We need an underground loader: four wheels and a bucket in front, to dig blasted ore at the face, carry it off and tip it. The buyers are mine operators who run their own fleet and pay for every repair, so worn joints and bucket steel must be renewable in a mine workshop. Nothing lifted off for routine checks may weigh over 30 kg. A driver loads it from a cab, but it must also haul and tip along a taught route with nobody aboard, and stop itself if a safety signal drops out.

Payload is 10 t of ore at about 2.2 t/m³ loose, tipped over a 1.7 m edge. When travelling it may be 2.9 m wide and 2.8 m high. It has to turn within a 7.5 m outside radius, round a 2.9 m radius pillar. Empty but fuelled it must stay under 30 t. Loaded, it should climb 1 in 7 at 6 km/h and reach 25 km/h on the level. Floors are rough, wet and dusty. The mines have diesel and ventilation but no charging, stock 18.00-25 slick tyres on 13.00/2.5-25 rims, and use 24 V. The cab must pass ISO 3471 for roll-over and ISO 3449 level II for falling rock, and have a second way out to ISO 2867.

We expect 150 a year at about €650,000 each, so build cost should stay below €400,000. Our plant cuts, forms, welds, machines and paints. Outside we have foundries, forges, gear cutters, moulders, spring makers, electronics assemblers and the usual driveline and hydraulics suppliers.

## Design

**What the ore and the drift ask for**

At 2.2 t/m³, 10 t needs 4.5 m³. The load sits 3.74 m ahead of the machine's middle when carried. With axles 3.6 m apart, it adds 15.4 t to the front axle and takes 5.4 t off the rear. I estimate 27 t on the front axle, loaded. The hard cases are breaking ore loose, the rear wheels lifting while digging, and one rear wheel climbing a rock.

**Turning round the pillar**

A rigid frame with its front axle steered 35° would swing its bucket corner at about 9.3 m; with the rear axle steered, its tail would swing at about 8.6 m. Both are beyond 7.5 m. Steering both axles would turn tightly enough, but puts a steered drive joint in every hub. I hinge the frame midway between fixed axles, so the rear wheels follow the front ones. At 42.5° each axle runs on a radius of 1,800 / tan 21.25° = 4.63 m. The carried bucket's corner then sweeps 6.66 m, and the cab side clears a 3.31 m pillar.

Two 90/50 mm cylinders at 22.4 MPa push 142 kN and pull 98 kN. With the frames straight their lever is 436 mm, which gives 105 kNm; at full lock 84 kNm remain. Scrubbing the loaded front tyres round on the spot, differential open, takes about 265 kN × 0.6 × 0.2 m = 32 kNm.

The hinge has two spherical bearings 1,185 mm apart. If digging lifts the rear wheels, some 15 t hangs 2 m behind it: 294 kNm, or 250 kN sideways on each bearing, with 150 kN of weight along the pins. Horns on the upper lug meet solid blocks at full lock, before the cylinders bottom.

**Four wheels on a rough floor**

The rear axle rocks 8° each way, which lets one wheel stand 244 mm above the other. A rigid axle would leave a wheel in the air. The axle hangs in a welded cradle on two 180 mm trunnions. They are hollow, so the drive shaft passes along the rocking axis.

**A driver under a 2.8 m roof**

The frame's deck is 1,866 mm up. A cab on top would break the height limit, so it hangs on the left with its floor at 692 mm and its roof at 2,430 mm. The driver sits sideways and looks both ways without turning round. The cab stands on four rubber mounts, with two more high on its inner wall.

**Lifting and breaking out**

Two 160 mm lift cylinders push 450 kN each. At full height their lever is 354 mm: 319 kNm. The linkage carries the bucket almost parallel there, so the load acts at the bucket pin: (10 + 2.8) t × 9.81 × 1.91 m = 240 kNm, plus about 30 for the boom. With the boom level the need is about 410 kNm against 570; low down the load's arm is shorter and the cylinders give 620.

For the bucket I choose a Z-linkage. It rolls the bucket back with the full bore of one 220 mm cylinder, 851 kN. A cylinder acting straight on the bucket would pull with its rod side, 638 kN, and lose a quarter of the breakout. Here the link pulls 874 kN on a 379 mm lever, 331 kNm, or about 155 kN at the lip.

The rocker's pivot carries the sum of both forces, 1,710 kN. Its 120 mm pin bends at 855 kN × 76 mm / 170 cm³ = 383 MPa; a 90 mm pin would reach 908 and yield. The other boom and bucket pivots stay at 90 mm, with 464 MPa in the worst. The steel yields at about 550 MPa in the thick pin and 650 in the others; fatigue at their grease holes has still to be worked out. One common bush serves all the 90 mm eyes that we make, which keeps the operator's stock small.

**Steel that a mine can renew**

At 150 a year and this price, patterns for large castings don't pay. The structure is cut S355 plate, folded or rolled where needed and welded. Bosses are turned from tube and stand on shoulders in oversize holes. They keep 3 mm of stock in the bore and 2 mm on the faces, so that each row is bored in line after welding. Pivot pins are 42CrMo4, induction hardened and ground; in boom and link they run in pressed steel bushes.

The bucket's lip, floor, cutters and wear strips are 450 HB steel, welded on so that they can be cut off and replaced. Our torch cuts square, so the lip's bevel is ground. The boom arms are 80 mm plate, joined by a 320 × 60 mm tube that passes through both.

**Climbing the ramp**

Loaded, the machine weighs 37.2 t. On 1 in 7, with 3 % rolling resistance, it needs 62 kN. At 6 km/h that is 104 kW at the wheels, or about 150 kW from the engine. A 186 kW diesel leaves a margin. In top gear, 2,000 rpm gives 101 wheel rpm and 31 km/h. On the level, 25 km/h takes 11 kN, or 76 kW at the wheels.

Engine, powershift gearbox, axles with spring-applied wet brakes, shafts, cylinders and pump are bought; developing them for 150 machines would sink the cost aim. The driveline may put 68 kNm on a loaded front hub at stall, by estimate, against about 72 that such a hub bears.

**Running without a driver**

Two laser scanners, three cameras, an inertial unit and sensors on the hinge and the lift and tilt cylinders feed a bought computer. Our own valve driver board powers the coils and reads them back. Stop buttons, safety radio, fire unit and driver board hold a two-channel relay. If any lets go, the valves centre, the brakes close and the engine's supply and fuel are cut. Two 12 V batteries in series give 24 V.

**Hoses across the hinge**

Hoses and leads are clipped to a post on the hinge axis, so steering bends them and doesn't pull. The hoses of the lift and tilt cylinders run round the base pins for the same reason. A tray lies below the bundle.

**Building and servicing it**

1. Weld, bore and paint the frames, cradle, boom and bucket; press in bushes and bearings.
2. Fit the axles, then lower in gearbox, cooler and engine.
3. Join the frames. The hinge sleeves and pins go in from outside; one sleeve, under the drive shaft, is put in its boss beforehand.
4. Set on the trimmed cab, then lift and tilt cylinders, boom, rocker and bucket.
5. Fit hoses, covers and wheels; fill and test.

The gearbox cover is split in two, because one piece would weigh 48 kg. The engine has hinged hatches. A bar locks the hinge and a prop holds the boom for work underneath; both are stowed on the machine.

**Check against the brief**

- Payload 10 t: lifting force is met by calculation at low, level and full height. The tilt cylinder gives the bucket 99 kNm against 74 when carried, and 140 against 116 when level at full height. Strength and weld fatigue of boom, bucket and frames aren't shown, and must be calculated before release. The bucket holds about 4.3 m³ struck; the heap gives the rest. Stability at full lock is to be tested.
- Tipping edge 1.7 m: met, 1.95 m under the lip with the floor 42° down.
- Width 2.9 m: met, 2.59 m from cab lamp to bucket. Height 2.8 m: met, 2.52 m to the antenna's tip.
- Turning 7.5 m and 2.9 m: met, 6.66 and 3.31 m.
- Mass 30 t: 27.2 t estimated, to be weighed.
- Ramp and level speed: met by calculation, to be tested loaded.
- Wet and dust: our boom and bucket pivots have dirt seals and the cab gets filtered air; how well they keep dirt out is to be tested.
- Tyres and 24 V: met. The tyre maker must confirm 13.5 t on a front tyre.
- Renewable joints and bucket steel: met by pressed bushes, bearings and welded-on wear plates, except in the bought cylinders' own eyes, where the supplier must confirm renewable bushes.
- Lifted covers 30 kg: met, 24 kg.
- Driverless hauling and stopping: to be tested on a route.
- Roll-over and falling rock: to be tested. The cab is sized only by hand, and this is the largest open risk.
- Second exit: met on size, a 650 × 470 mm rear window. It matters, because the door is blocked near full left lock.
- Cost: not costed; the parts list must be priced against €400,000. Cut plate, bought driveline and common pins serve it.

Weak spots that stay open: the small hub margin, which the axle maker must confirm or widen with a stronger hub; thrust on the hinge bearings of up to 0.6 of their side load, which is high for radial spherical bearings and needs their maker's word, or else a separate thrust bearing; and thin tails on the bucket's ribs, to be deepened unless a fatigue sum clears them, and to be checked for cracks at each floor change.

One thing is missed outright: fire protection in the engine bay. There is no firewall, only powder suppression, and a burst hose could spray oil on the turbocharger. Three things lessen the danger. Both brake accumulators hang forward of the engine; one over its front end would lie under 0.3 m from the turbocharger. One powder nozzle sits between pump and steering valve, because above the engine it would be a metre from the pump. Four of the computer's leads still cross its jet, the nearest 26 mm from its mouth, and must be led clear before release. The four oil hoses that run past the engine wear glass-fibre sleeves coated with silicone.

Before release a steel wall must still part the engine from the pump, valves and accumulators. Its sealed passages for the engine's shaft, four oil hoses and twelve leads have to be worked out, and so has the cooling. At least four of the hatches' twelve air slots would lie forward of the wall, which cuts the engine's inlet from 0.29 m² to 0.19 at most. The model still lacks this wall.

design.py (build123d, millimetres) builds the pieces and their assembly, and ends with product, the parts list, where each made piece names the folder of its shop programs. Its other words: bodies: what moves as one, the first standing still; joins: how the copies of a body hold; joints: a tree, each at 0 in the pose drawn; stops: copies that meet at the end of a range; loops: pins that close a linkage; couples: gears, screws, belts and cables; rolls: how it runs on the floor; cables: drawn only; order: each copy with the way it comes from, and how far; show: about six seconds of the product at work; along: threaded on before the wire is fixed; digs: goes into the ground; carries: the load of its use; yearly: how many are made in a year; spec: the ratings, loads, sizes and flows of such a product; drives: what moves each axis; tools: tool points with their payload. Part 1 of 7:

FILE: design.py
"""The origin lies on the floor under the steering hinge. The front frame lies along X with the bucket toward -X; the rear frame has the
same origin and is turned by STEER. Plates lie flat about their middle plane, with the sizes of the frame that they belong to."""
import math
from functools import cache

from build123d import *


# ---------------------------------------------------------------- axes
HALF_BASE, TRACK = 1800, 1750  # steering hinge to each axle; between the tyres' middles
TYRE_R, TYRE_W = 825, 510
AXLE_Z = TYRE_R
STEER, LOCK, SWAY = 22, 42.5, 8  # steering as drawn, full lock, rocking of the rear axle
LIFT, DUMP, ROLLBACK = 72, 160, 46  # travel of the boom, of the bucket against the boom, the floor's slope when carried
DOOR_OPEN, DOOR_SWING = 52, 70  # with the frames in line, the open door stands just short of the left tower
BOOM_PIN, LIFT_BASE, TILT_EYE = (-515, 1680), (-715, 1020), (-2815, 1730)
BUCKET_PIN, LIFT_EYE, TILT_BASE = (-3130, 520), (-1900, 1420), (-850, 1620)
ROCKER_PIN, ROCKER_FOOT, LINK_PIN = (-2560, 1260), (-2165, 785), (-2795, 700)
HINGE_LOW, HINGE_HIGH = 550, 1735
STEER_EYE, STEER_BASE = (-330, 460), (1100, 360)  # on the front frame, on the rear frame
ARM_Y = 425

# ---------------------------------------------------------------- pivots: an eye with two flanged bushes between two fork bosses
PIN_D, STEER_PIN_D, PIN_PLAY = 90, 60, 0.15
FORK_GAP, FORK_L, BOSS_D = 132, 80, 160
SHOULDER, WELD_GAP, TUBE_RISE = 6, 1.5, 1.4  # a boss stands on its shoulder, and a tube lies on the bottom, of a cut hole that is wider all round
BORE_STOCK, FACE_STOCK = 3, 2  # left on a boss's radius and on its faces, and cut after welding
FORK_Y, GRIP = (FORK_GAP + FORK_L) / 2, FORK_GAP + 2 * FORK_L
EYE_L, BUSH_D, BUSH_L, BUSH_FLANGE, PRESS = 120, 100, 55, 5, 0.09
DIRT_SEAL_W, DIRT_SEAL_H = 8, 6.8  # free; it lies round the flange of each bush, between eye and fork
ROCKER_PIN_D, ROCKER_BUSH_D, ROCKER_BOSS_D, ROCKER_HEAD_D = 120, 135, 200, 145  # this pivot takes 1710 kN at breakout
HEAD_FLAT, KEEPER_W, KEEPER_L, KEEPER_GAP, SHIM_T = 9, 12, 50, 0.3, 2  # a keeper beside the flat of each head stops the pin from turning
HEAD_D, HEAD_T, STEER_HEAD_D = 125, 12, 85
CAP_THREAD, GREASEWAY_D, NIPPLE_THREAD, NIPPLE_DEPTH, PIN_LEAD, RELIEF = 20, 14.5, 16, 14, (1.5, 4), (5, 0.5)
CLEVIS_W, STEER_GAP, STEER_EAR_T, STEER_BOSS_D = 222, 72, 40, 110
STEER_BOSS_L, STEER_GRIP = (GRIP - STEER_GAP) / 2, STEER_GAP + 2 * STEER_EAR_T
HINGE_BOSS_D, HINGE_BOSS_L, HINGE_CAP_T, HINGE_PCD, HINGE_EYE_D, HINGE_EYE_L, COVER_T, COVER_PCD = 200, 70, 20, 150, 212, 90, 12, 165
HINGE_BORE, HINGE_PLAY, HINGE_GRIP, NIPPLE_WELL = 112, 0.02, GRIP - 1, (36, 13)
MARKER_PCD, MARKER_ANGLE, MARKER_POST, MARKER_POST_L, MAGNET_D, MAGNET_T, SENSOR_GAP = 110, 30, (16, 3.5), 16, 28, 4, 4
BEARING_D, BEARING_W, BALL_W, SEAT_D = 130, 50, 60, 129.97  # ISO 12240-1 GE 90, pressed into its seat
TRUNNION_D, TRUNNION_BORE, TRUNNION_L, TRUNNION_T, TRUNNION_PCD = 180, 156, 115, 25, 230
TRUNNION_SEAT, TRUNNION_JOURNAL = 179.96, 179.8  # in the cross member, in the bush
CRADLE_BOSS_D, CRADLE_BOSS_L, CRADLE_BORE, CRADLE_X, CRADLE_T, CRADLE_PAD_T = 238, 70, 200, 460, 50, 60
FIXTURE_HOLES = [(x, y) for x in (-330, 330) for y in (-300, 150)]
FLAG_TAIL, FLAG_ANGLE = 115, 235
LOCK_PIN_D, LOCK_T, LOCK_Z, LOCK_REACH, LOCK_Y, LOCK_STOW = 50, 25, 800, 85, 360, (820, 1050)  # the service lock of the steering hinge
CLIP_D, CLIP_L, CLIP_PIN, CLIP_HOLE, LOCK_CLIP, PROP_CLIP = 4, 78, 20, 4.5, 57.5, 152.5  # DIN 11024 clips of the hand pins, and their holes under the heads
PROP_L, PROP_W, PROP_H, PROP_T, PROP_STOW = 700, 150, 130, 8, (830, 900)  # the boom's service prop
PROP_PIN_D, PROP_PIN_Z, PROP_PINS_X, PROP_LUG_Z, PROP_LUG_T = 20, -109, (-250, 250), 23, 10
STEER_STOP_Y, STEER_STOP_W, STEER_STOP_T, HORN_W = 255, 100, 80, 80  # horns on the upper lug meet two blocks in the rear frame at full lock

# ---------------------------------------------------------------- bucket, about its pin, with its floor level
BUCKET_W, SIDE_T, BAND_T, SHELL_T, FLOOR_T, LIP_T, STRIP_T = 2400, 20, 12, 12, 20, 40, 10
LIP_W, LIP_BACK, LIP_CORNER, LIP_TIP, LIP_BEVEL, LIP_LAND = 2490, -1650, -2075, -2200, 35, 10
FLOOR_Y, FLOOR_BACK, POCKET_X, SPILL_Y, SHELL_R = -500, -850, -330, 950, 46
LIP_TOP = FLOOR_Y + 25
HEEL = [(-760, FLOOR_Y - 10, 600), (305, -312, 380), (-140, 640, 50)]
MOUTH = [(-1030, 976), (-1125, 258, 780), (-1960, -435), (-1960, LIP_TOP)]
BUCKET_SIDE = [(LIP_BACK, LIP_TOP), (LIP_BACK, FLOOR_Y - 10), *HEEL, (-697, 858), (-830, 976), *MOUTH]
SIDE_BAND = [(-1400, LIP_TOP), (-1240, -150), (-905, 190, 900), (-820, 967), (-830, 976), *MOUTH]
SIDE_CUTTER = [(-1655, LIP_TOP), (-1425, 9), *MOUTH[2:]]
HEEL_BAND = [(-1440, -560), (400, -560), (400, -70), (-40, -80), (-110, -220, 200), (-720, -345, 900), (-1340, -370)]
SHELL_START, SHELL_END = [(FLOOR_BACK, FLOOR_Y), (-760, FLOOR_Y, 600)], [(-700, 850, SHELL_R), (-820, SPILL_Y, SHELL_R), (-1030, SPILL_Y)]
SHELL = [*SHELL_START, (285, -305, 365), (-150, 632, SHELL_R), *SHELL_END]
POCKET = [*SHELL_START, (POCKET_X, -420, SHELL_R), (POCKET_X, 703, SHELL_R), *SHELL_END]
BUCKET_RIB = [(FLOOR_BACK, -510), (-760, -510, 600), (330, -315, 380), (-115, 690, 60), (-400, 850, 100), (-830, 956), (-1030, 956), (-1030, 915),
              (-830, 915, 60), (-710, 820, 60), (-365, 680, 60), (-365, -390, 60), (-760, -470), (FLOOR_BACK, -470)]
STIFFENER_T, STIFFENER_L, STIFFENER_AT, STIFFENER = 8, 570, 160, [(-145, 2), (-75, 90, 28), (75, 90, 28), (145, 2)]
POCKET_BACK, TORQUE_T, TORQUE_X, TORQUE_Z, STOP_T = POCKET_X + SHELL_T / 2, 15, -200, (-20, 640), 60
EAR_TOP, EAR_REACH = 740, 300
STRIP_W, STRIP_L, STRIP_PITCH, SPILL_W = 200, 740, 540, 170
HEEL_PLATE_FROM, HEEL_PLATE_TOP, HEEL_PLATE_W = -400, 240, 590  # where it begins under the shell, how high it ends

# ---------------------------------------------------------------- boom and linkage
ARM_T, ROCKER_T, LINK_T, STOP_Z, NOSE_R = 80, 60, 80, 1030, 170
CROSS_TUBE, TUBE_D, TUBE_WALL, TUBE_PROUD, TUBE_CAP_T = (-2110, 1238), 320, 60, 15, 8  # it passes through both arms
ARM = [(BUCKET_PIN, NOSE_R), (-2600, 450, 200), (-2100, STOP_Z, 350), (-1790, STOP_Z, 20), (-1790, 1565, 180),
       (-1100, 1475, 400), (BOOM_PIN, 205), (-1720, 1885, 600), (-2225, 1615, 900), (-2660, 975, 1000)]
ROCKER = [(TILT_EYE, 105), (ROCKER_PIN, 165), (ROCKER_FOOT, 105), (-2265, 1105, 600), (-2365, 1380, 300), (-2605, 1595, 600)]  # its back clears the cross tube
ROCKER_SPACERS, SPACER_D = [(-2785, 1510), (-2400, 1010)], 80
GUARD_Y, GUARD_W, GUARD_T, GUARD_FROM, GUARD_TO, GUARD_BOLTS = 175, 270, 6, 135, 1000, (170, 230)
LAMP_X, LAMP_BASE, LAMP_H, MAST_X, MAST_BASE, MAST_H = -1565, 1885, 215, -555, 2005, 310
HOOD_L, HOOD_W, HOOD_T, VISOR_L = 150, 130, 10, 170  # the plates of a lamp guard
# bore, rod, outside, closed length, stroke
LIFT_CYLINDER, TILT_CYLINDER, STEER_CYLINDER = (160, 90, 190, 1240, 730), (220, 110, 260, 1600, 385), (90, 50, 110, 1035, 655)
TILT_GUIDE = 400  # a stop tube ends the stroke where the raised bucket lies 62 degrees back

# ---------------------------------------------------------------- front frame
TOWER_T, SLOT, LUG_T, LUG_R, PAD_T, PAD_Z = 30, 220, 80, 150, 40, 940
TOWER_IN, TOWER_OUT = ARM_Y - SLOT / 2 - TOWER_T, ARM_Y + SLOT / 2 + TOWER_T  # the faces away from the slot
BULKHEAD_X, BULKHEAD_TOP, BELLY_Z, BELLY_T, NOSE_X = -570, 1560, 525, 20, -2170
BULKHEAD_FORE, BULKHEAD_AFT = BULKHEAD_X - TOWER_T / 2, BULKHEAD_X + TOWER_T / 2
TOWER_R, BELLY_FORE = 190, -1450
PAD_L, STOP_X = 480, (-1940, -1830)  # each boom stop stands between the bolts of an axle pad
SNIPE_R = 8  # clears an inside corner for the plate that lies in it
TOWER = [(BELLY_FORE, BELLY_Z + BELLY_T), (BULKHEAD_FORE, BELLY_Z + BELLY_T), (BULKHEAD_FORE, BELLY_Z), (-353, BELLY_Z, 20), (-353, 630, 60), (-560, 1080, 250),
         (BOOM_PIN, TOWER_R), (-705, 1725), (-775, 1725, 20), (-775, 1520, 130), (-1240, 1520, 200), (-1950, 1060, 100), (NOSE_X, 1060, 30), (NOSE_X, PAD_Z), (-1530, PAD_Z, 150)]
DECK_L, DECK_SLOPE, DECK_END, DECK_WINDOW = 1250, 14, 1405, (-540, 0, 600, 400, 120)  # the front deck rises to the bulkhead
SPINE_FOOT_Z, SPINE_FOOT_L = DECK_END + BELLY_T / math.cos(math.radians(DECK_SLOPE)), 200  # the spine plates stand on the deck
LUG_FORE, CAP_ROOM = -720, (-605, -425, 140)  # the upper lug meets each tower before and behind the boom pin's cap: from, to, how far in
FRONT_FENDER_T, FENDER_Y, RIM_T = 8, 1090, 10
FRONT_FENDER = [(-889, 545), (-889, 1300, 150), (-1530, 1697, 150), (-1700, 1697)]
FENDER_RIM, RIM_W = [*FRONT_FENDER[:2], (-1420, 1629)], 50
RIM_BOLTS = [(-876, 620), (-876, 900), (-876, 1180), (-1043, 1411), (-1333, 1590)]
SHELF_Z, RAIL_D, RAIL_WALL, RAIL_R = 1445, 28, 4, 70
TYPE_PLATES, TYPE_PLATE_T = {"upper": (-670, 1210, 200, 120), "lower": (-555, 710, 150, 150)}, 1.5  # middle, width, height

# ---------------------------------------------------------------- rear frame
FRAME_IN, FRAME_T, FRAME_X, PLATE_T, CROSS_T = 430, 30, 250, 50, 40
FRAME_OUT, SILL_Z, DECK_Z = FRAME_IN + FRAME_T, HINGE_LOW + FORK_Y + PLATE_T / 2, HINGE_HIGH + FORK_Y + PLATE_T / 2
CROSS_X = CRADLE_X + 65  # axle to the middle of each cross member
CROSS_FORE, CROSS_AFT, KEEL_Z = HALF_BASE - CROSS_X - CROSS_T / 2, HALF_BASE + CROSS_X + CROSS_T / 2, HINGE_LOW - FORK_Y - PLATE_T / 2
SWAY_STOP_Z = AXLE_Z + FRAME_OUT * math.tan(math.radians(SWAY)) + (PAD_Z + CRADLE_PAD_T - AXLE_Z) / math.cos(math.radians(SWAY))
CROSS_TOP, AXLE_DECK_T, AXLE_DECK_WINDOWS = 240, 20, [(-CROSS_X, 0, 420, 260, 100), (0, 0, 320, 340, 100)]  # for the converter and the axle's bowl
TAIL_Y, TAIL_WALL_T, TAIL_FROM, TAIL_KNEE, TAIL_X, TAIL_T, TAIL_TAPER, TAIL_TOP = 1100, 20, 2690, 3450, 4380, 60, 22.5, 1380
TAIL_FLOOR_Z, TAIL_FLOOR_T, RAMP_X, RAMP, ROLL_R = 490, 25, 3520, 10, 200
TAIL_END_Y, RAMP_END_Z = TAIL_Y - (TAIL_X - TAIL_KNEE) * math.tan(math.radians(TAIL_TAPER)), TAIL_FLOOR_Z + (TAIL_X - RAMP_X) * math.tan(math.radians(RAMP))
BAY_Z, BAY_T, BAY_NOTCH, VENT_Z, VENT_L, VENT_H = 1085, 20, 1175, 1000, 210, 40
FUEL_WALLS_X, SUMP_DRAIN_X = (2760, 3400), 2800  # the fuel tank has a front wall of its own, clear behind the fender
HOOD_Z, HOOD_LOW, COVER_SHEET, HOOD_SHEET, HOOD_SPLIT = 1940, 1650, 6, 8, 1900
PANEL_FROM, PANEL_T, PANEL_BOLT_X, HATCH_END, SEAM = 527, 5, 280, 3150, 3  # two panels cover the gearbox, and two hatches the engine
PANEL_L, HATCH_L, HATCH_SWING, HATCH_AXIS, HATCH_HINGE_X, HATCH_LATCH_Y = (HOOD_SPLIT - PANEL_FROM) / 2, (HATCH_END - HOOD_SPLIT) / 2, 110, (480, 1958), 200, -335
HOOD_LINE = [(3230, HOOD_Z), (3600, HOOD_LOW), (4020, HOOD_LOW), (TAIL_X - 10, TAIL_TOP + 10)]
REAR_FENDER_T, REAR_FENDER = 10, [(1400, 1865), (2290, 1865, 90), (TAIL_FROM - 5, TAIL_TOP, 90), (TAIL_FROM - 5, TAIL_FLOOR_Z - TAIL_FLOOR_T)]
RUB_Z, RUB_T, BUMPER_Z, BUMPER_T, BUMPER_X = 925, 40, 725, 200, 4600
TANK_X, TANK_Y, TANK_Z, TANK_T, TANK_TOP, TANK_PORT_Y = (260, 930), 1000, (900, 1918), 8, 1938, 520  # hydraulic oil
TANK_FLOOR_T, PLUG_D, OIL_DRAIN, FUEL_DRAIN, PROBE_D, PROBE_L = 15, 22, (600, 800), (3100, 900), 16, 540
CLEANOUT_D, CLEANOUT_RIM, CLEANOUT_PCD, RING_T, GASKET_T, GASKET_FITTED = 200, 280, 240, 15, 3, 2.5  # each tank's cleaning cover
SUCTION, RETURN, FUEL_PIPE, SPIGOT_L = (65, 3), (25, 2.5), (12, 1.5), 50  # hose spigots: outside, wall
SUCTION_Z, RETURN_Z, FUEL_PORTS, BATTERY_PORT, HOOD_PORT = 1215, 1700, [(2800, 540), (2920, 960)], (2820, 1200), (3950, -375)
FILTER_SPOT, FILTER_D, FILTER_L, STANDPIPE, STANDPIPE_Z = (585, 590), 108, 330, (40, 4), 1130  # the return filter hangs in the tank, on a standpipe
TRAY_Z, TRAY_W, TRAY_FORE = 915, 300, -260
HOSE_POST, HOSE_POST_T, HOSE_BRACKET = (-15, 65, 1235), 10, (-140, -50, 1360)  # from, to, how high or low it ends
MOUNT_Y, MOUNT_T, RUBBER_T, MOUNT_Z, COOLER_Z = 360, 30, 15, 1030, 780
COOLER_TOP, COOLER_EAR_Z, SHROUD_X, BAFFLE_T, BAFFLE_WINDOW, BAFFLE_PORT = 1620, 1480, 3670, 20, (0, 1230, 580, 680, 20), (-395, 1365)
SLEEVE, MOUNT_HOLE, REBOUND_D, WASHER_T, PRELOAD = (35, 6), 39, 66, 8, 1.5  # each mount is bolted down on a sleeve, between two rubber pads
SIDE_SEAM, SEAM_LAND, FLOOR_FROM = 3630, 4, 2420  # the side plates and the floor fit the cutting table
NOZZLES, NOZZLE_THREAD = [(1760, 1900), (3120, 1820)], 16  # they spray the hydraulics and the turbocharger
FILTER_X, FILTER_Z, SCREEN_Y, EXHAUST_X, EXHAUST_Z = 3415, 1470, -800, 3250, 1480

# ---------------------------------------------------------------- cab
CAB_X, CAB_FACE_T, CAB_SIDE, CAB_INNER, CAB_Z, CAB_TOP, CAB_T, CAB_WALL_T, CAB_FLOOR_T, ROOF_R = 225, 20, -1300, -485, 680, 2430, 10, 8, 12, 130
ROOF_INNER, ROOF_END, CAB_JAMB, SHELF_END, SHELF_T, OUTRIGGER_T, LINER_T, GLASS_T = -300, 1430, -470, (920, -1250), 40, 50, 6, 8
CAB_FORE, CAB_DECK = CAB_X + CAB_FACE_T, CAB_Z + CAB_FLOOR_T
CAB_BACK = [(920, CAB_DECK), (920, 1300, 30), (1305, 1810, 30), (1305, CAB_TOP - CAB_T)]
CAB_EDGE = [(930, 660, 20), (985, 1350, 100), (1315, 1805, 100), (1365, 2200, 60), (ROOF_END, 2290)]
DOORWAY = [(-1160, 800, 70), (-530, 800, 30), (-530, 2240, 90), (-900, 2310, 300), (-1160, 2310, 60)]  # across, up
DOOR_SKIN = [(-1185, 775, 90), (-500, 775, 50), (-500, 2390, 40), (-1185, 2390, 60)]
DOOR_HINGE, DOOR_HINGES_Z, DOOR_T, SEAL_T, LATCH = (200, -484), (1050, 1650), 8, 10, (-1110, 1400)
SEAL_H, TONGUE_Z = 14, -49  # the free seal; the latch's tongue
STAY_Z, STAY_EAR, STAY_EAR_T, STAY_YS, STAY_CLOSED = 2200, 25, 15, (-1182, -580), 570  # the door's stay, from the cab to the door
BAY_WINDOW, BULGE = (-860, 2095, 590, 570), 75  # the door's window box: middle, width, height; its depth
SIDE_WINDOW, INNER_WINDOW, REAR_WINDOW = (1135, 2075, 270, 400, 110), (555, 2150, 490, 380, 60), (-880, 2140, 650, 470, 60)
EXIT_RIM, EXIT_HINGE, EXIT_SWING = 22, (-524, 13), 90  # the rear window is the second way out, 650 x 470 as in ISO 2867
DOOR_WINDOW = (-860, 2065, 490, 420, 70)
SIGN = [(260, 1895), (815, 1895), (715, 2235), (260, 2235)]
CAB_RAILS = {"top": (460, 2262), "middle": (570, 1860), "low": (690, 1450)}  # length, height
POST_W, POST_WALL, POST_R, BOW_X, BOW_T, BOW_DEPTH = 50, 5, 10, 850, 30, 70
TIE_Z, TIE_W, TIE_T, TIES_X = 1640, 120, 20, (330, 1040)  # two upper mounts tie the cab to the frame's side
FOOT_BOX, FOOT_BOX_Y, FOOT_BOX_ROOM = (400, 770, 700, 995), -245, 23  # it reaches through the frame's side: fore, aft, bottom, top
AIR_PORT, ARMREST_PIVOT, ARMREST_SWING = (1160, 2180, 200, 200, 15), (-175, 665), 65
DOOR_PULL, LAMP_PORT = (-1090, 1780), (-540, 2372)
CAB_PADS, CAB_PORT = [(x, y) for x in (310, 860) for y in (-540, -1180)], (700, 1500)

# ---------------------------------------------------------------- drive line
HUB_RATIO, BEVEL_RATIO, TOP_GEAR = 6, 4.4, 0.75
STUDS, STUD_PCD, HUB_D, HUB_FACE, DISC_T = 24, 500, 440, 880, 20
AXLE_BOLTS = [(x, y) for x in (-170, 170) for y in (-50, 50)]
FLANGE_D, FLANGE_T, FLANGE_PCD = 150, 15, 130  # ISO 12667 cross-tooth flange T150, drawn without its teeth
SHAFT_D, PINION_X, CARDAN_X, YOKE_X = 90, 330, 280, 420
GEARBOX_FORE, GEARBOX_AFT, GEARBOX_BACK, INPUT_X, CRANK_X, CRANK_Z, COOLER_X = 560, 880, 1080, 1560, 2390, 1260, 3900
BAFFLE_X, SPLINE_X = COOLER_X + 90 + RUBBER_T, (1130, 1210)
GEARBOX_FEET, ENGINE_FEET, PUMP_AT = (720, 950), (2600, 3300), (1400, 215, 1540)
SUPPORT_PCD, PUMP_BOLTS, PUMP_PILOT = 220, 181, 127  # SAE J744 C two-bolt pad

# ---------------------------------------------------------------- fittings: each has a foot with two or four M8 bolts at these distances
FOOT_T = 8
FEET = {"lamp": (110, 0), "camera": (0, 80), "scanner": (150, 0), "marker": (80, 0), "antenna": (70, 0), "stop": (120, 0), "sensor": (0, 80), "divider": (120, 0),
        "extinguisher": (300, 190), "grease pump": (0, 150), "boom valve": (440, 150), "steering valve": (300, 140), "accumulator": (0, 210), "computer": (280, 140),
        "fuse box": (220, 0), "battery": (550, 150), "main switch": (110, 0), "air filter": (240, 300), "silencer": (280, 240), "filler": (150, 0), "seat": (380, 340),
        "joystick": (0, 110), "pedals": (260, 0), "display": (300, 0), "latch": (80, 0), "wiper": (130, 0), "driver box": (260, 100), "door switch": (0, 70),
        "module": (0, 130), "oil filter": (130, 130), "conditioner": (220, 340), "sender": (80, 0), "fuel valve": (70, 0), "fire unit": (300, 220),
        "power fuses": (130, 0), "radio": (110, 0), "hatch hinge": (90, 0), "horn": (120, 0)}
LID_POSTS, LID_Z, LID_Y, LID_T = [(x, 5) for x in (-275, 275)], 285, (-20, 115), 4  # the cover over a battery's terminals
HINGE_WALL_BOLTS, HINGE_LEAF_BOLTS = [(0, -115), (0, -80)], [(-45, 30), (-85, 30)]  # across, up, from a door hinge's middle
BOARD_L, BOARD_W, BOARD_T, BOARD_R, BOARD_HOLES, STANDOFF_H = 170, 110, 1.6, 3, [(x, y) for x in (-80, 80) for y in (-50, 50)], 8
BOX_L, BOX_W, BOX_H, BOX_R, BOX_POCKET = 220, 140, 43, 10, (180, 124, 35, 10)  # the pocket: length, width, depth, corner
BOX_BASE_T, BOX_GROOVE, CORD_D = 12, (4, 2.5, 1.5), 2  # the groove: from the pocket to its middle, width, depth
BOX_SCREWS, SOCKET, SOCKET_H = [(x, y) for x in (-100, 100) for y in (-25, 25)], (0, -35, 68, 32, 10), 55  # the socket's opening; how high it ends
SOCKET_PITCH, SOCKET_HOLE = 4, 1.5  # its three staggered rows of pins
SOCKET_PINS = [(SOCKET[0] + (k - (count - 1) / 2) * SOCKET_PITCH, SOCKET[1] + (1 - row) * SOCKET_PITCH) for row, count in enumerate((12, 11, 12)) for k in range(count)]

EDGE_BREAK = 0.4  # ground at 45 degrees on the cut edges that driver and fitter touch, and left undrawn

UP, DOWN, FORE, AFT, LEFT, RIGHT = (0, 0, 1), (0, 0, -1), (-1, 0, 0), (1, 0, 0), (0, -1, 0), (0, 1, 0)
SIDES = (-1, 1)
ON, UNDER = (Align.CENTER, Align.CENTER, Align.MIN), (Align.CENTER, Align.CENTER, Align.MAX)
CUT, KEEP = Mode.SUBTRACT, Mode.INTERSECT


# ================================================================ sketches
def trace(corners, closed=True):
    """Lines and arcs through corners: (x, y), (x, y, fillet radius), or (centre, radius) to pass round that circle counter-clockwise."""
    hubs = [(Vector(*c[0]), c[1]) if isinstance(c[0], tuple) else (Vector(*c[:2]), 0) for c in corners]
    runs, edges = [], []
    for (a, ra), (b, rb) in zip(hubs, hubs[1:] + hubs[:closed]):
        way = (b - a).normalized().rotate(Axis.Z, math.degrees(math.asin((ra - rb) / (b - a).length)))
        right = Vector(way.Y, -way.X)
        runs.append([a + right * ra, b + right * rb, way])
    for k in range(not closed, len(runs)):
        before, after = runs[k - 1], runs[k]
        if len(corners[k]) == 3:
            back = corners[k][2] * math.tan(math.radians(before[2].get_angle(after[2])) / 2)
            before[1], after[0] = before[1] - before[2] * back, after[0] + after[2] * back
    for k, (start, end, way) in enumerate(runs):
        edges.append(Edge.make_line(start, end))
        if (closed or k < len(runs) - 1) and (runs[(k + 1) % len(runs)][0] - end).length > 1e-6:
            edges.append(Edge.make_tangent_arc(end, way, runs[(k + 1) % len(runs)][0]))
    return Wire(edges)


def outline(corners, plane=Plane.XY):
    """The face within those corners."""
    face = Face(trace(corners))
    return plane.from_local_coords(face if face.normal_at().Z > 0 else -face)


def offset_line(line, by):
    """The corners of an open line, moved to its left."""
    points = [Vector(*c[:2]) for c in line]
    lefts = [(b - a).normalized().rotate(Axis.Z, 90) for a, b in zip(points, points[1:])]
    moved = []
    for corner, point, a, b in zip(line, points, lefts[:1] + lefts, lefts + lefts[-1:]):
        spot = point + (a + b) * (by / (1 + a.dot(b)))
        moved.append((spot.X, spot.Y, *(r - by * math.copysign(1, a.cross(b).Z) for r in corner[2:])))
    return moved


def strip(line, width, plane=Plane.XY):
    """The section of a bent plate, or a band, about its middle line."""
    return outline(offset_line(line, -width / 2) + offset_line(line, width / 2)[::-1], plane)


def panel(x0, x1, y0, y1, r=0, plane=Plane.XY):
    """A rectangle between those sizes, with corner radius r."""
    return outline([(x, y, r)[:3 if r else 2] for x, y in ((x0, y0), (x1, y0), (x1, y1), (x0, y1))], plane)


def window(x, y, w, h, r, more=0, plane=Plane.XY):
    """A rounded opening about (x, y), or the pane that laps it by more."""
    return panel(x - w / 2 - more, x + w / 2 + more, y - h / 2 - more, y + h / 2 + more, r + more, plane)


def both_sides(half):
    """A whole outline from its corners on one side of the x axis."""
    return [(c[0], -c[1], *c[2:]) for c in half] + half[::-1]


def turned(profile):
    """The half section of a round piece, as (radius, height)."""
    return outline(profile, Plane.XZ)


def sleeve(outside, bore, z0, z1, edge=1):
    """The half section of a ring with broken edges."""
    a, b = bore / 2, outside / 2
    return turned([(a + edge, z0), (b - edge, z0), (b, z0 + edge), (b, z1 - edge), (b - edge, z1), (a + edge, z1), (a, z1 - edge), (a, z0 + edge)])


def boss_section(outside, bore, z0, z1, seat):
    """The half section of a boss: its spigot goes into a plate, and its shoulder, from seat upward, stands on it."""
    a, b, c = bore / 2, outside / 2 - SHOULDER, outside / 2
    return turned([(a + 1, z0), (b - 1, z0), (b, z0 + 1), (b, seat), (c, seat), (c, z1 - 1), (c - 1, z1), (a + 1, z1), (a, z1 - 1), (a, z0 + 1)])


def boss_hole(outside):
    """The radius of the cut hole for that boss."""
    return outside / 2 - SHOULDER + WELD_GAP


def foot_holes(kind):
    w, d = FEET[kind]
    return sorted({(x * w / 2, y * d / 2) for x in SIDES for y in SIDES})


def foot(kind, w=0, d=0):
    """The foot of a fitting, with its bolt holes."""
    w, d = max(w, FEET[kind][0] + 28), max(d, FEET[kind][1] + 28)
    return Face(window(0, 0, w, d, 8).outer_wire(), [Wire.make_circle(4.5, Plane((x, y, 0))) for x, y in foot_holes(kind)])


# ================================================================ places
def along(y=0):
    """Stands a plate upright along the frame: its x and y become X and Z."""
    return Pos(0, y, 0) * Rot(90, 0, 0)


def across(x=0):
    """Stands a plate upright across the frame: its x and y become Y and Z."""
    return Location(Plane.YZ.offset(x))


def facing(at, way, x=None):
    return Location(Plane(at, x_dir=x or (RIGHT if way[0] else AFT), z_dir=way))


def aim(a, b):
    """At a, with x toward b."""
    return Pos(*a[:2]) * Rot(0, 0, math.degrees(math.atan2(b[1] - a[1], b[0] - a[0])))


def spun(point, angle, about=(0, 0)):
    spot = (Vector(*point) - Vector(*about)).rotate(Axis.Z, angle)
    return spot.X, spot.Y


def circle_of(place, pcd, count, z=0, start=0):
    return [place * Rot(0, 0, start + 360 * k / count) * Pos(pcd / 2, 0, z) for k in range(count)]


def bolts_of(kind, *places):
    return [place * Pos(x, y, FOOT_T) for place in places for x, y in foot_holes(kind)]


def seen_from(place, spots):
    """Those places in the coordinates of the piece that stands at place."""
    return [place.inverse() * spot for spot in spots]


def pin_at(point, y, side, grip=GRIP):
    """A pin through the fork at y, with its head on that side."""
    return facing((point[0], y + side * grip / 2, point[1]), (0, side, 0))


def keeper_of(pin, head_d=HEAD_D):
    return pin * Pos(head_d / 2 - HEAD_FLAT + KEEPER_GAP + KEEPER_W / 2, 0, KEEPER_W / 2) * Rot(0, 0, 90)


def stop_on_arm(corner, dumped, side, reach):
    """In the bucket: a bar whose face lies on the arm's edge that runs from its nose to that corner."""
    x, z = spun(corner[:2], ROLLBACK - dumped, BUCKET_PIN)
    normal = math.degrees(math.atan2(z, x) + side * math.acos(NOSE_R / math.hypot(x, z)))
    return Rot(0, 0, normal) * Pos(NOSE_R + STOP_T / 2, -side * reach) * Rot(90, 0, 0)


def far_end(pin, grip, z=0):
    return pin * Pos(0, 0, -grip) * Rot(180, 0, 0) * Pos(0, 0, z)


REAR = Rot(0, 0, STEER)
BUCKET = Pos(BUCKET_PIN[0], 0, BUCKET_PIN[1]) * Rot(0, ROLLBACK, 0)
LINK_EAR = spun(LINK_PIN, ROLLBACK, BUCKET_PIN)
DOOR = REAR * Pos(*DOOR_HINGE) * Rot(0, 0, -DOOR_OPEN) * Pos(-DOOR_HINGE[0], -DOOR_HINGE[1])
DOOR_FACE = CAB_X - SEAL_T - DOOR_T
SPADE = math.degrees(math.atan2(LIP_CORNER - LIP_TIP, LIP_W / 2))
STIFFENER_PLACE = aim(SHELL_END[0], SHELL[3]) * Pos(STIFFENER_AT, SHELL_T / 2 + 0.6)
FENDER_SLOPE = along() * aim(FRONT_FENDER[2], FRONT_FENDER[1]) * Rot(-90, 0, 0) * Pos(0, 0, FRONT_FENDER_T / 2)
FRONT_AXLE, REAR_AXLE = Pos(-HALF_BASE, 0, AXLE_Z), REAR * Pos(HALF_BASE, 0, AXLE_Z) * Rot(0, 0, 180)
HUBS = [FRONT_AXLE * facing((0, 0, 0), (0, s, 0)) for s in SIDES] + [REAR_AXLE * facing((0, 0, 0), (0, -s, 0)) for s in SIDES]
TRUNNIONS = [facing((HALF_BASE + s * (CROSS_X + CROSS_T / 2), 0, AXLE_Z), (s, 0, 0)) for s in SIDES]
HINGE_PINS = [facing((0, 0, z - GRIP / 2), DOWN) for z in (HINGE_LOW, HINGE_HIGH)]
STEER_BASES = [spun((STEER_BASE[0], s * STEER_BASE[1]), STEER) for s in SIDES]
STEER_EYES = [(STEER_EYE[0], s * STEER_EYE[1]) for s in SIDES]
STEERING_BARRELS = [Pos(0, 0, HINGE_LOW) * aim(base, eye) * Rot(turn, 0, 0) for base, eye, turn in zip(STEER_BASES, STEER_EYES, (180, 0))]
CARDANS = [(-CARDAN_X, 0), spun((CARDAN_X, 0), STEER)]
ARM_PINS = [pin_at(BOOM_PIN, s * ARM_Y, s) for s in SIDES] + [pin_at(BUCKET_PIN, s * ARM_Y, -s) for s in SIDES]
MIDDLE_PINS, PIVOT_PIN = [pin_at(point, 0, -1) for point in (TILT_BASE, TILT_EYE, ROCKER_FOOT, LINK_PIN)], pin_at(ROCKER_PIN, 0, -1)
BUCKET_STOPS = [stop_on_arm(ARM[-1], 0, 1, 340), stop_on_arm(ARM[1], DUMP, -1, 250)]
LIFT_RODS = [along(s * ARM_Y) * aim(LIFT_EYE, LIFT_BASE) * Rot(90 + 90 * s, 0, 0) for s in SIDES]
LIFT_BASE_PINS, CLEVIS_PINS = [pin_at(LIFT_BASE, s * ARM_Y, -s) for s in SIDES], [rod * Pos(0, 0, CLEVIS_W / 2) for rod in LIFT_RODS]
SHORT_PINS = [Pos(*eye, HINGE_LOW + STEER_GRIP / 2) for eye in STEER_EYES]
LONG_PINS = [facing((*base, HINGE_LOW + GRIP / 2), UP) for base in STEER_BASES]
FLAG_SPOT = tuple(a + b for a, b in zip(LIFT_BASE, spun((FLAG_TAIL, 0), FLAG_ANGLE)))
EYES = [along(s * ARM_Y) * Pos(*point) for point in (BOOM_PIN, LIFT_EYE, BUCKET_PIN) for s in SIDES] + [along() * Pos(*point) for point in (ROCKER_FOOT, LINK_PIN)]
MOUNTS = [(x, s, z) for x, z in [(x, MOUNT_Z) for x in GEARBOX_FEET + ENGINE_FEET] + [(COOLER_X, COOLER_Z)] for s in SIDES]
FLANGES = [facing((-HALF_BASE + PINION_X, 0, AXLE_Z), AFT), facing((-YOKE_X, 0, AXLE_Z), AFT),  # each faces the flange that carries the bolt heads
           *(REAR * facing((x, 0, z), way) for x, z, way in ((GEARBOX_FORE, AXLE_Z, FORE), (GEARBOX_AFT, AXLE_Z, AFT), (HALF_BASE - PINION_X, AXLE_Z, FORE),
                                                             (INPUT_X, CRANK_Z, AFT), (CRANK_X, CRANK_Z, FORE)))]

# lamp guards, each at the middle of its cheeks' lower edges
BOOM_GUARDS = [Pos(LAMP_X, s * ARM_Y, LAMP_BASE + HOOD_T) for s in SIDES]
MAST = Pos(MAST_X, -TOWER_OUT + TOWER_T / 2, MAST_BASE + HOOD_T)
CAB_GUARD, TANK_GUARD = Pos(350, -140, DECK_Z), Pos(400, 560, TANK_TOP)
HUNG = Rot(180, 0, 0)

# fittings on the front frame and boom
BOOM_LAMPS, MAST_LAMP = [guard * Pos(0, 0, LAMP_H) * HUNG for guard in BOOM_GUARDS], MAST * Pos(0, 0, MAST_H) * HUNG
MAST_CAMERA = MAST * Pos(-115, 0, MAST_H) * HUNG
EXTINGUISHER, GREASE_PUMP = FENDER_SLOPE * Pos(345, -850), Pos(-900, -735, SHELF_Z)
DIVIDER, BOOM_VALVE = facing((-730, -TOWER_OUT, 735), LEFT), facing((BULKHEAD_AFT, 0, 1260), AFT)
SUPPORT, MODULE = facing((BULKHEAD_AFT, 0, AXLE_Z), AFT), facing((BULKHEAD_AFT, -205, 1455), AFT)
SENSOR_Z, SENSOR_ARM_T = 2005, 20
STEER_SENSOR = facing((0, 0, SENSOR_Z), DOWN)
LOCK_SPAN = math.dist((BULKHEAD_AFT + LOCK_REACH, ARM_Y), (FRAME_X - LOCK_REACH, LOCK_Y))  # between the lugs, with the frames in line
PROP = facing((FRONT_FENDER[0][0] + FRONT_FENDER_T / 2 + PROP_LUG_Z - PROP_PIN_Z, *PROP_STOW), AFT, UP)  # stowed behind the right fender
PROP_PINS = [PROP * facing((x, -PROP_W / 2, PROP_PIN_Z), LEFT) for x in PROP_PINS_X]

# fittings on the rear frame, in its coordinates
CAB_LAMP, FRONT_SCANNER = CAB_GUARD * Pos(0, 0, MAST_H) * HUNG, TANK_GUARD * Pos(0, 0, MAST_H) * HUNG
ANTENNA, OIL_FILLER, TANK_CAMERA = Pos(320, 690, TANK_TOP), Pos(720, 780, TANK_TOP), Pos(330, 880, TANK_TOP)
DRIVER_BOX, COMPUTER, FUSE_BOX = (facing((x, -FRAME_IN, z), RIGHT) for x, z in ((1750, 1750), (2110, 1750), (2110, 1480)))
OIL_FILTER = Pos(*FILTER_SPOT, TANK_TOP)
LOCK_RESTS = [facing((TANK_X[0], LOCK_STOW[0], LOCK_STOW[1] + up), RIGHT, FORE) for up in (0, LOCK_SPAN)]
LOCK_PINS = [rest * Pos(LOCK_REACH, 0, FRAME_T + LOCK_T) for rest in LOCK_RESTS]
CLEANOUTS = [facing((640, TANK_Y + RING_T, 1500), RIGHT), Pos(3130, 640, BAY_Z)]  # oil, fuel
SENDERS, FUEL_VALVE = [Pos(850, 640, TANK_TOP), Pos(2880, 620, BAY_Z)], facing((FUEL_PORTS[0][0], FRAME_IN, FUEL_PORTS[0][1]), LEFT)
DRAINS = [facing((*OIL_DRAIN, TANK_Z[0] - TANK_FLOOR_T), DOWN), facing((*FUEL_DRAIN, TAIL_FLOOR_Z - TAIL_FLOOR_T), DOWN)]
FIRE_UNIT, POWER_FUSES, SAFETY_RADIO = Pos(3270, 920, BAY_Z), Pos(2960, -660, BAY_Z), Pos(3800, 200, HOOD_LOW + HOOD_SHEET)
COOLER_TIES = [facing((BAFFLE_X, s * MOUNT_Y, COOLER_EAR_Z), FORE) for s in SIDES]
STEERING_VALVE, ACCUMULATORS = facing((2100, FRAME_IN, 1420), LEFT), [facing((x, FRAME_IN, 1740), LEFT) for x in (2050, 890)]
BATTERIES, MAIN_SWITCH = [Pos(3100, -940, BAY_Z) * Rot(0, 0, 180), Pos(3850, -620, BAY_Z)], facing((2810, -TAIL_Y, 1290), LEFT)
AIR_FILTER, SILENCER, FUEL_FILLER = Pos(FILTER_X - 40, -640, BAY_Z), Pos(3830, 650, BAY_Z), Pos(2900, 880, BAY_Z)
TAIL_LAMPS = [facing((TAIL_X + TAIL_T, s * 570, 1250), AFT) for s in SIDES]
TAIL_STOP, REAR_CAMERA = facing((TAIL_X + TAIL_T, -570, 1080), AFT), Pos(3930, -200, HOOD_LOW + HOOD_SHEET) * Rot(0, 0, 180)
WARNING_HORN = facing((TAIL_X + TAIL_T, 570, 1080), AFT)
REAR_SCANNER, TAIL_MARKER = Pos(3880, 0, HOOD_LOW + HOOD_SHEET), facing((4090, SCREEN_Y - 4, 1440), LEFT)
PANELS, HATCHES = ([Pos(start + length * (k + 0.5), 0, HOOD_Z) for k in (0, 1)] for start, length in ((PANEL_FROM, PANEL_L), (HOOD_SPLIT, HATCH_L)))
COVER_BOLTS = [cover * Pos(k * PANEL_BOLT_X, s * (FRAME_IN + FRAME_T / 2), PANEL_T) for cover in PANELS for k in SIDES for s in SIDES]
HOOD_BOLTS = [Pos(x, s * (FRAME_IN + FRAME_T / 2), z + HOOD_SHEET) for x, z in ((3185, HOOD_Z), (3680, HOOD_LOW), (3960, HOOD_LOW)) for s in SIDES]
HATCH_HINGES = [Pos(hatch.position.X + k * HATCH_HINGE_X, *HATCH_AXIS) for hatch in HATCHES for k in SIDES]
HATCH_FOOT, HATCH_LATCHES = facing((0, FRAME_OUT - HATCH_AXIS[0], -53), RIGHT), [hatch * Pos(0, HATCH_LATCH_Y, COVER_SHEET) for hatch in HATCHES]

# fittings in and on the cab
SEAT = Pos(585, -1020, CAB_DECK)
JOYSTICKS, PEDALS = [SEAT * Pos(s * 250, 130, 690) for s in SIDES], Pos(585, -345, FOOT_BOX[2] + CAB_WALL_T)
DISPLAY, CAB_STOP = facing((560, CAB_INNER - CAB_WALL_T, 1800), LEFT), facing((1000, CAB_INNER - CAB_WALL_T, 1800), LEFT)
CONDITIONER, CAB_TIES = facing((AIR_PORT[0], CAB_INNER, AIR_PORT[1]), RIGHT), [facing((x, -FRAME_OUT, TIE_Z), LEFT) for x in TIES_X]
EXIT, TIE_GAP = across(CAB_BACK[3][0] + CAB_WALL_T / 2), -FRAME_OUT - CAB_INNER
STATUS_LAMP, ROOF_MARKER = facing((CAB_X, -1060, 2418), FORE), facing((1335, CAB_SIDE - CAB_T, 2260), LEFT)
DOOR_SWITCH = facing((CAB_FORE, -1216, LATCH[1]), AFT)  # senses the latch's tongue
STAY_EARS = [REAR * Pos(CAB_FORE + STAY_EAR, STAY_YS[0], STAY_Z), DOOR * Pos(CAB_X - SEAL_T + STAY_EAR, STAY_YS[1], STAY_Z)]
STAY_ENDS = [tuple(ear.position) for ear in STAY_EARS]
STAY_OPEN = math.dist((CAB_FORE + STAY_EAR - DOOR_HINGE[0], STAY_YS[0] - DOOR_HINGE[1]), spun((CAB_X - SEAL_T + STAY_EAR, STAY_YS[1]), -DOOR_SWING, DOOR_HINGE))
WALL_HINGE_BOLTS = [facing((CAB_X - FOOT_T, DOOR_HINGE[1] + y, z + up), FORE) for z in DOOR_HINGES_Z for y, up in HINGE_WALL_BOLTS]
DOOR_HINGE_BOLTS = [facing((DOOR_FACE - FOOT_T, DOOR_HINGE[1] + y, z + up), FORE) for z in DOOR_HINGES_Z for y, up in HINGE_LEAF_BOLTS]
LATCH_PLACE, WIPER = facing((DOOR_FACE, *LATCH), FORE), facing((DOOR_FACE - BULGE - DOOR_T, -1030, 2350), FORE)


# ================================================================ pivots
def make_fork_boss():
    """In the towers and the bucket, on both sides of an arm or a lift cylinder."""
    with BuildPart() as part:
        revolve(boss_section(BOSS_D, PIN_D, -FORK_L / 2, FORK_L / 2, SLOT / 2 + TOWER_T - FORK_Y), Axis.Z)
    return part.part


def make_middle_boss():
    with BuildPart() as part:
        revolve(boss_section(BOSS_D, PIN_D, -FORK_L / 2, FORK_L / 2, TOWER_T / 2), Axis.Z)
    return part.part


def make_rocker_end_boss():
    with BuildPart() as part:
        revolve(boss_section(BOSS_D, PIN_D, -FORK_L / 2, FORK_L / 2, ROCKER_T / 2), Axis.Z)
    return part.part


def make_eye_boss():
    with BuildPart() as part:
        revolve(boss_section(BOSS_D, BUSH_D, -EYE_L / 2, EYE_L / 2, ARM_T / 2), Axis.Z)
    return part.part


def make_rocker_boss():
    with BuildPart() as part:
        revolve(boss_section(ROCKER_BOSS_D, ROCKER_PIN_D, -FORK_L / 2, FORK_L / 2, ROCKER_T / 2), Axis.Z)
    return part.part


def make_rocker_eye():
    with BuildPart() as part:
        revolve(boss_section(ROCKER_BOSS_D, ROCKER_BUSH_D, -EYE_L / 2, EYE_L / 2, ARM_T / 2), Axis.Z)
    return part.part


def make_steering_boss():
    with BuildPart() as part:
        revolve(boss_section(STEER_BOSS_D, STEER_PIN_D, -STEER_BOSS_L, 0, (PLATE_T - FORK_L) / 2), Axis.Z)
    return part.part


def make_hinge_boss():
    with BuildPart() as part:
        revolve(boss_section(HINGE_BOSS_D, HINGE_BORE, -HINGE_BOSS_L, 0, (PLATE_T - FORK_L) / 2), Axis.Z)
        with PolarLocations(HINGE_PCD / 2, 6):
            Hole(12 / 2, 30)
    return part.part


def make_hinge_eye():
    """Seats the spherical bearing on a shoulder."""
    with BuildPart() as part:
        revolve(boss_section(HINGE_EYE_D, BEARING_D - 12, -HINGE_EYE_L / 2, HINGE_EYE_L / 2, LUG_T / 2).rotate(Axis.X, 180), Axis.Z)
        r, top = SEAT_D / 2, HINGE_EYE_L / 2
        revolve(turned([(0, -BEARING_W / 2), (r, -BEARING_W / 2), (r, top - 1), (r + 1, top), (0, top)]), Axis.Z, mode=CUT)
        with Locations((0, 0, top)), PolarLocations(COVER_PCD / 2, 6):
            Hole(10 / 2, 28)
    return part.part


def make_bearing_cover():
    with BuildPart() as part:
        a, b, c, spigot = BEARING_D / 2 - 6, BEARING_D / 2 - 0.15, HINGE_BOSS_D / 2 - 3, (HINGE_EYE_L - BEARING_W) / 2
        revolve(turned([(a, -spigot), (b - 1, -spigot), (b, 1 - spigot), (b, 0), (c, 0), (c, COVER_T - 1), (c - 1, COVER_T), (a, COVER_T)]), Axis.Z)
        with PolarLocations(COVER_PCD / 2, 6):
            Hole(11 / 2)
    return part.part


def make_bearing_spacer():
    """Goes in from outside, through its boss, once the frames stand together. Pin and cap clamp the bearing's inner ring between two of them."""
    with BuildPart() as part:
        revolve(sleeve(HINGE_BORE - 0.1, PIN_D + 0.06, 0, (GRIP - BALL_W) / 2 - SHIM_T), Axis.Z)
    return part.part


def bush_section(bore, outside, length, flange_d, flange_t):
    a, b, c = bore / 2, (outside + PRESS) / 2, flange_d / 2
    return turned([(a, -length), (b - 0.8, -length), (b, 2 - length), (b, 0), (c, 0), (c, flange_t), (a + 1, flange_t), (a, flange_t - 1)])


def make_cradle_boss():
    with BuildPart() as part:
        revolve(boss_section(CRADLE_BOSS_D, CRADLE_BORE, -CRADLE_BOSS_L / 2, CRADLE_BOSS_L / 2, CRADLE_T / 2), Axis.Z)
    return part.part


def make_trunnion():
    """Hollow, so that the rear shaft passes on the rocking axis."""
    with BuildPart() as part:
        a, b, seat, c = TRUNNION_BORE / 2, TRUNNION_JOURNAL / 2, TRUNNION_SEAT / 2, TRUNNION_PCD / 2 + 20
        revolve(turned([(a, -TRUNNION_L), (b - 1.5, -TRUNNION_L), (b, 4 - TRUNNION_L), (b, -CROSS_T - 2), (seat, -CROSS_T), (seat, 0), (c, 0),
                        (c, TRUNNION_T - 1), (c - 1, TRUNNION_T), (a, TRUNNION_T)]), Axis.Z)
        with PolarLocations(TRUNNION_PCD / 2, 8):
            Hole(17.5 / 2)
    return part.part

def headed_pin(d, grip, head_d, head_t, flat=HEAD_FLAT, play=PIN_PLAY, sunk=0):
    """A pin with a lead-in, a tapped end for its cap, and a greaseway from the head to the middle of the eye."""
    with BuildPart() as part:
        r, h, (width, depth) = (d - play) / 2, head_d / 2, RELIEF
        revolve(turned([(0, -grip), (r - PIN_LEAD[0], -grip), (r, PIN_LEAD[1] - grip), (r, -width), (r - depth, -width), (r - depth, 0), (h, 0), (h, head_t - 1),
                        (h - 1, head_t), (0, head_t)]), Axis.Z)
        with Locations((0, 0, -grip)):
            Hole(CAP_THREAD / 2, 2.2 * CAP_THREAD)
        with Locations((0, 0, head_t)):
            Hole(GREASEWAY_D / 2, head_t + grip / 2 + 10)
            Hole(NIPPLE_THREAD / 2, sunk + NIPPLE_DEPTH)  # M16 x 1.5 for the grease nipple
            if sunk:
                Hole(NIPPLE_WELL[0] / 2, sunk)
        with Locations(facing((0, r, -grip / 2), RIGHT)):
            Hole(6 / 2, r)
        if flat:
            extrude(panel(h - flat, h, -h, h), head_t, mode=CUT)
    return part.part


def make_main_pin():
    return headed_pin(PIN_D, GRIP, HEAD_D, HEAD_T)


def make_rocker_pin():
    return headed_pin(ROCKER_PIN_D, GRIP, ROCKER_HEAD_D, HEAD_T)


def make_clevis_pin():
    return headed_pin(PIN_D, CLEVIS_W, HEAD_D, HEAD_T)


def make_steering_base_pin():
    return headed_pin(STEER_PIN_D, GRIP, STEER_HEAD_D, HEAD_T)


def make_steering_eye_pin():
    return headed_pin(STEER_PIN_D, STEER_GRIP, STEER_HEAD_D, HEAD_T)


def make_hinge_pin():
    with BuildPart() as part:
        add(headed_pin(PIN_D, HINGE_GRIP, HINGE_BOSS_D - 10, HINGE_CAP_T, flat=0, play=HINGE_PLAY, sunk=NIPPLE_WELL[1]))
        with Locations((0, 0, HINGE_CAP_T)), PolarLocations(HINGE_PCD / 2, 6):
            Hole(13.5 / 2, HINGE_CAP_T)
    return part.part


def make_hinge_cap():
    with BuildPart() as part:
        Cylinder(HINGE_BOSS_D / 2 - 5, HINGE_CAP_T, align=ON)
        Hole(22 / 2)
        with PolarLocations(HINGE_PCD / 2, 6):
            Hole(13.5 / 2)
        with PolarLocations(MARKER_PCD / 2, 2, MARKER_ANGLE):
            Hole(8 / 2)
    return part.part


def make_marker_bar():
    """Bridges the upper pin's bolt on two posts, and holds the angle sensor's magnet on the hinge's axis"""
    with BuildPart() as part:
        extrude(outline([((-MARKER_PCD / 2, 0), 11), ((0, 0), 22), ((MARKER_PCD / 2, 0), 11), ((0, 0), 22)]), MAGNET_T)
        Hole(MAGNET_D / 2 + 0.1)
        with PolarLocations(MARKER_PCD / 2, 2):
            Hole(8.4 / 2)
    return part.part


def make_marker_post():
    return pipe(MARKER_POST, MARKER_POST_L)


def make_pin_cap():
    with BuildPart() as part:
        Cylinder(HEAD_D / 2, HEAD_T, align=ON)
        Hole(22 / 2)
    return part.part


def make_rocker_cap():
    with BuildPart() as part:
        Cylinder(ROCKER_HEAD_D / 2, HEAD_T, align=ON)
        Hole(22 / 2)
    return part.part


def make_pin_keeper():
    with BuildPart() as part:
        Box(KEEPER_L, KEEPER_W, KEEPER_W)
    return part.part


def make_steering_cap():
    with BuildPart() as part:
        Cylinder(STEER_HEAD_D / 2, HEAD_T, align=ON)
        Hole(22 / 2)
    return part.part


def make_pin_flag():
    """The cap of a lift cylinder's base pin, with a second bolt in the tower."""
    with BuildPart() as part:
        extrude(outline([((0, 0), HEAD_D / 2 + 10), ((FLAG_TAIL, 0), 26)]), HEAD_T / 2, both=True)
        Hole(22 / 2)
        with Locations((FLAG_TAIL, 0)):
            Hole(13.5 / 2)
    return part.part


def make_flag_spacer():
    with BuildPart() as part:
        Cylinder(20, ARM_Y + GRIP / 2 - TOWER_OUT, align=ON)
        Hole(13.5 / 2)
    return part.part


# ================================================================ bucket
def make_bucket_side():
    with BuildPart() as part:
        extrude(outline(BUCKET_SIDE), SIDE_T / 2, both=True)
    return part.part


def make_side_band():
    with BuildPart() as part:
        extrude(outline(SIDE_BAND), BAND_T / 2, both=True)
    return part.part


def make_side_cutter():
    with BuildPart() as part:
        extrude(outline(SIDE_CUTTER), BAND_T / 2, both=True)
    return part.part


def make_heel_band():
    with BuildPart() as part:
        extrude(outline(BUCKET_SIDE), STRIP_T / 2, both=True)
        extrude(outline(HEEL_BAND), STRIP_T, both=True, mode=KEEP)
    return part.part


def make_bucket_floor():
    with BuildPart() as part:
        extrude(panel(LIP_BACK, FLOOR_BACK, -BUCKET_W / 2, BUCKET_W / 2), FLOOR_T / 2, both=True)
    return part.part


def make_lip():
    """A spade lip in one piece, bevelled along both cutting edges."""
    with BuildPart() as part:
        extrude(outline([(LIP_TIP, 0), *both_sides([(LIP_CORNER, LIP_W / 2), (LIP_BACK, LIP_W / 2)])]), LIP_T)
        for s in SIDES:
            split(bisect_by=Plane(Pos(LIP_TIP, 0, LIP_LAND) * Rot(0, 0, s * SPADE) * Rot(0, -LIP_BEVEL, 0)), keep=Keep.BOTTOM)
    return part.part


def make_wear_strip():
    with BuildPart() as part:
        extrude(window(0, 0, STRIP_L, STRIP_W, 30), STRIP_T / 2, both=True)
    return part.part


def make_bucket_shell():
    with BuildPart() as part:
        extrude(strip(SHELL, SHELL_T), (BUCKET_W / 2 - TOWER_OUT) / 2, both=True)
    return part.part


def make_heel_plate():
    """Wear plate round the outside of the shell's heel."""
    with BuildPart() as part:
        below, heel, above = (Vector(*corner[:2]) for corner in SHELL[1:4])
        start, end = heel + (below - heel) * ((HEEL_PLATE_FROM - heel.X) / (below - heel).X), heel + (above - heel) * ((HEEL_PLATE_TOP - heel.Y) / (above - heel).Y)
        extrude(strip(offset_line([(start.X, start.Y), SHELL[2], (end.X, end.Y)], -(SHELL_T + STRIP_T) / 2), STRIP_T), HEEL_PLATE_W / 2, both=True)
    return part.part


def make_bucket_pocket():
    """The middle of the shell, set forward to take the arms and the link."""
    with BuildPart() as part:
        extrude(strip(POCKET, SHELL_T), TOWER_OUT - TOWER_T, both=True)
    return part.part


def make_spill_plate():
    with BuildPart() as part:
        extrude(panel(MOUTH[0][0], MOUTH[0][0] + SPILL_W, -BUCKET_W / 2, BUCKET_W / 2), SIDE_T)
    return part.part


def make_bucket_rib():
    with BuildPart() as part:
        extrude(outline(BUCKET_RIB), TOWER_T / 2, both=True)
        Hole(boss_hole(BOSS_D))
    return part.part


def make_bucket_lug():
    with BuildPart() as part:
        extrude(outline([(POCKET_BACK, -330), ((0, 0), 130), (TORQUE_X + 15, TORQUE_Z[1] + 15, 20), (POCKET_BACK, TORQUE_Z[1] + 15)]), TOWER_T / 2, both=True)
        Hole(boss_hole(BOSS_D))
    return part.part
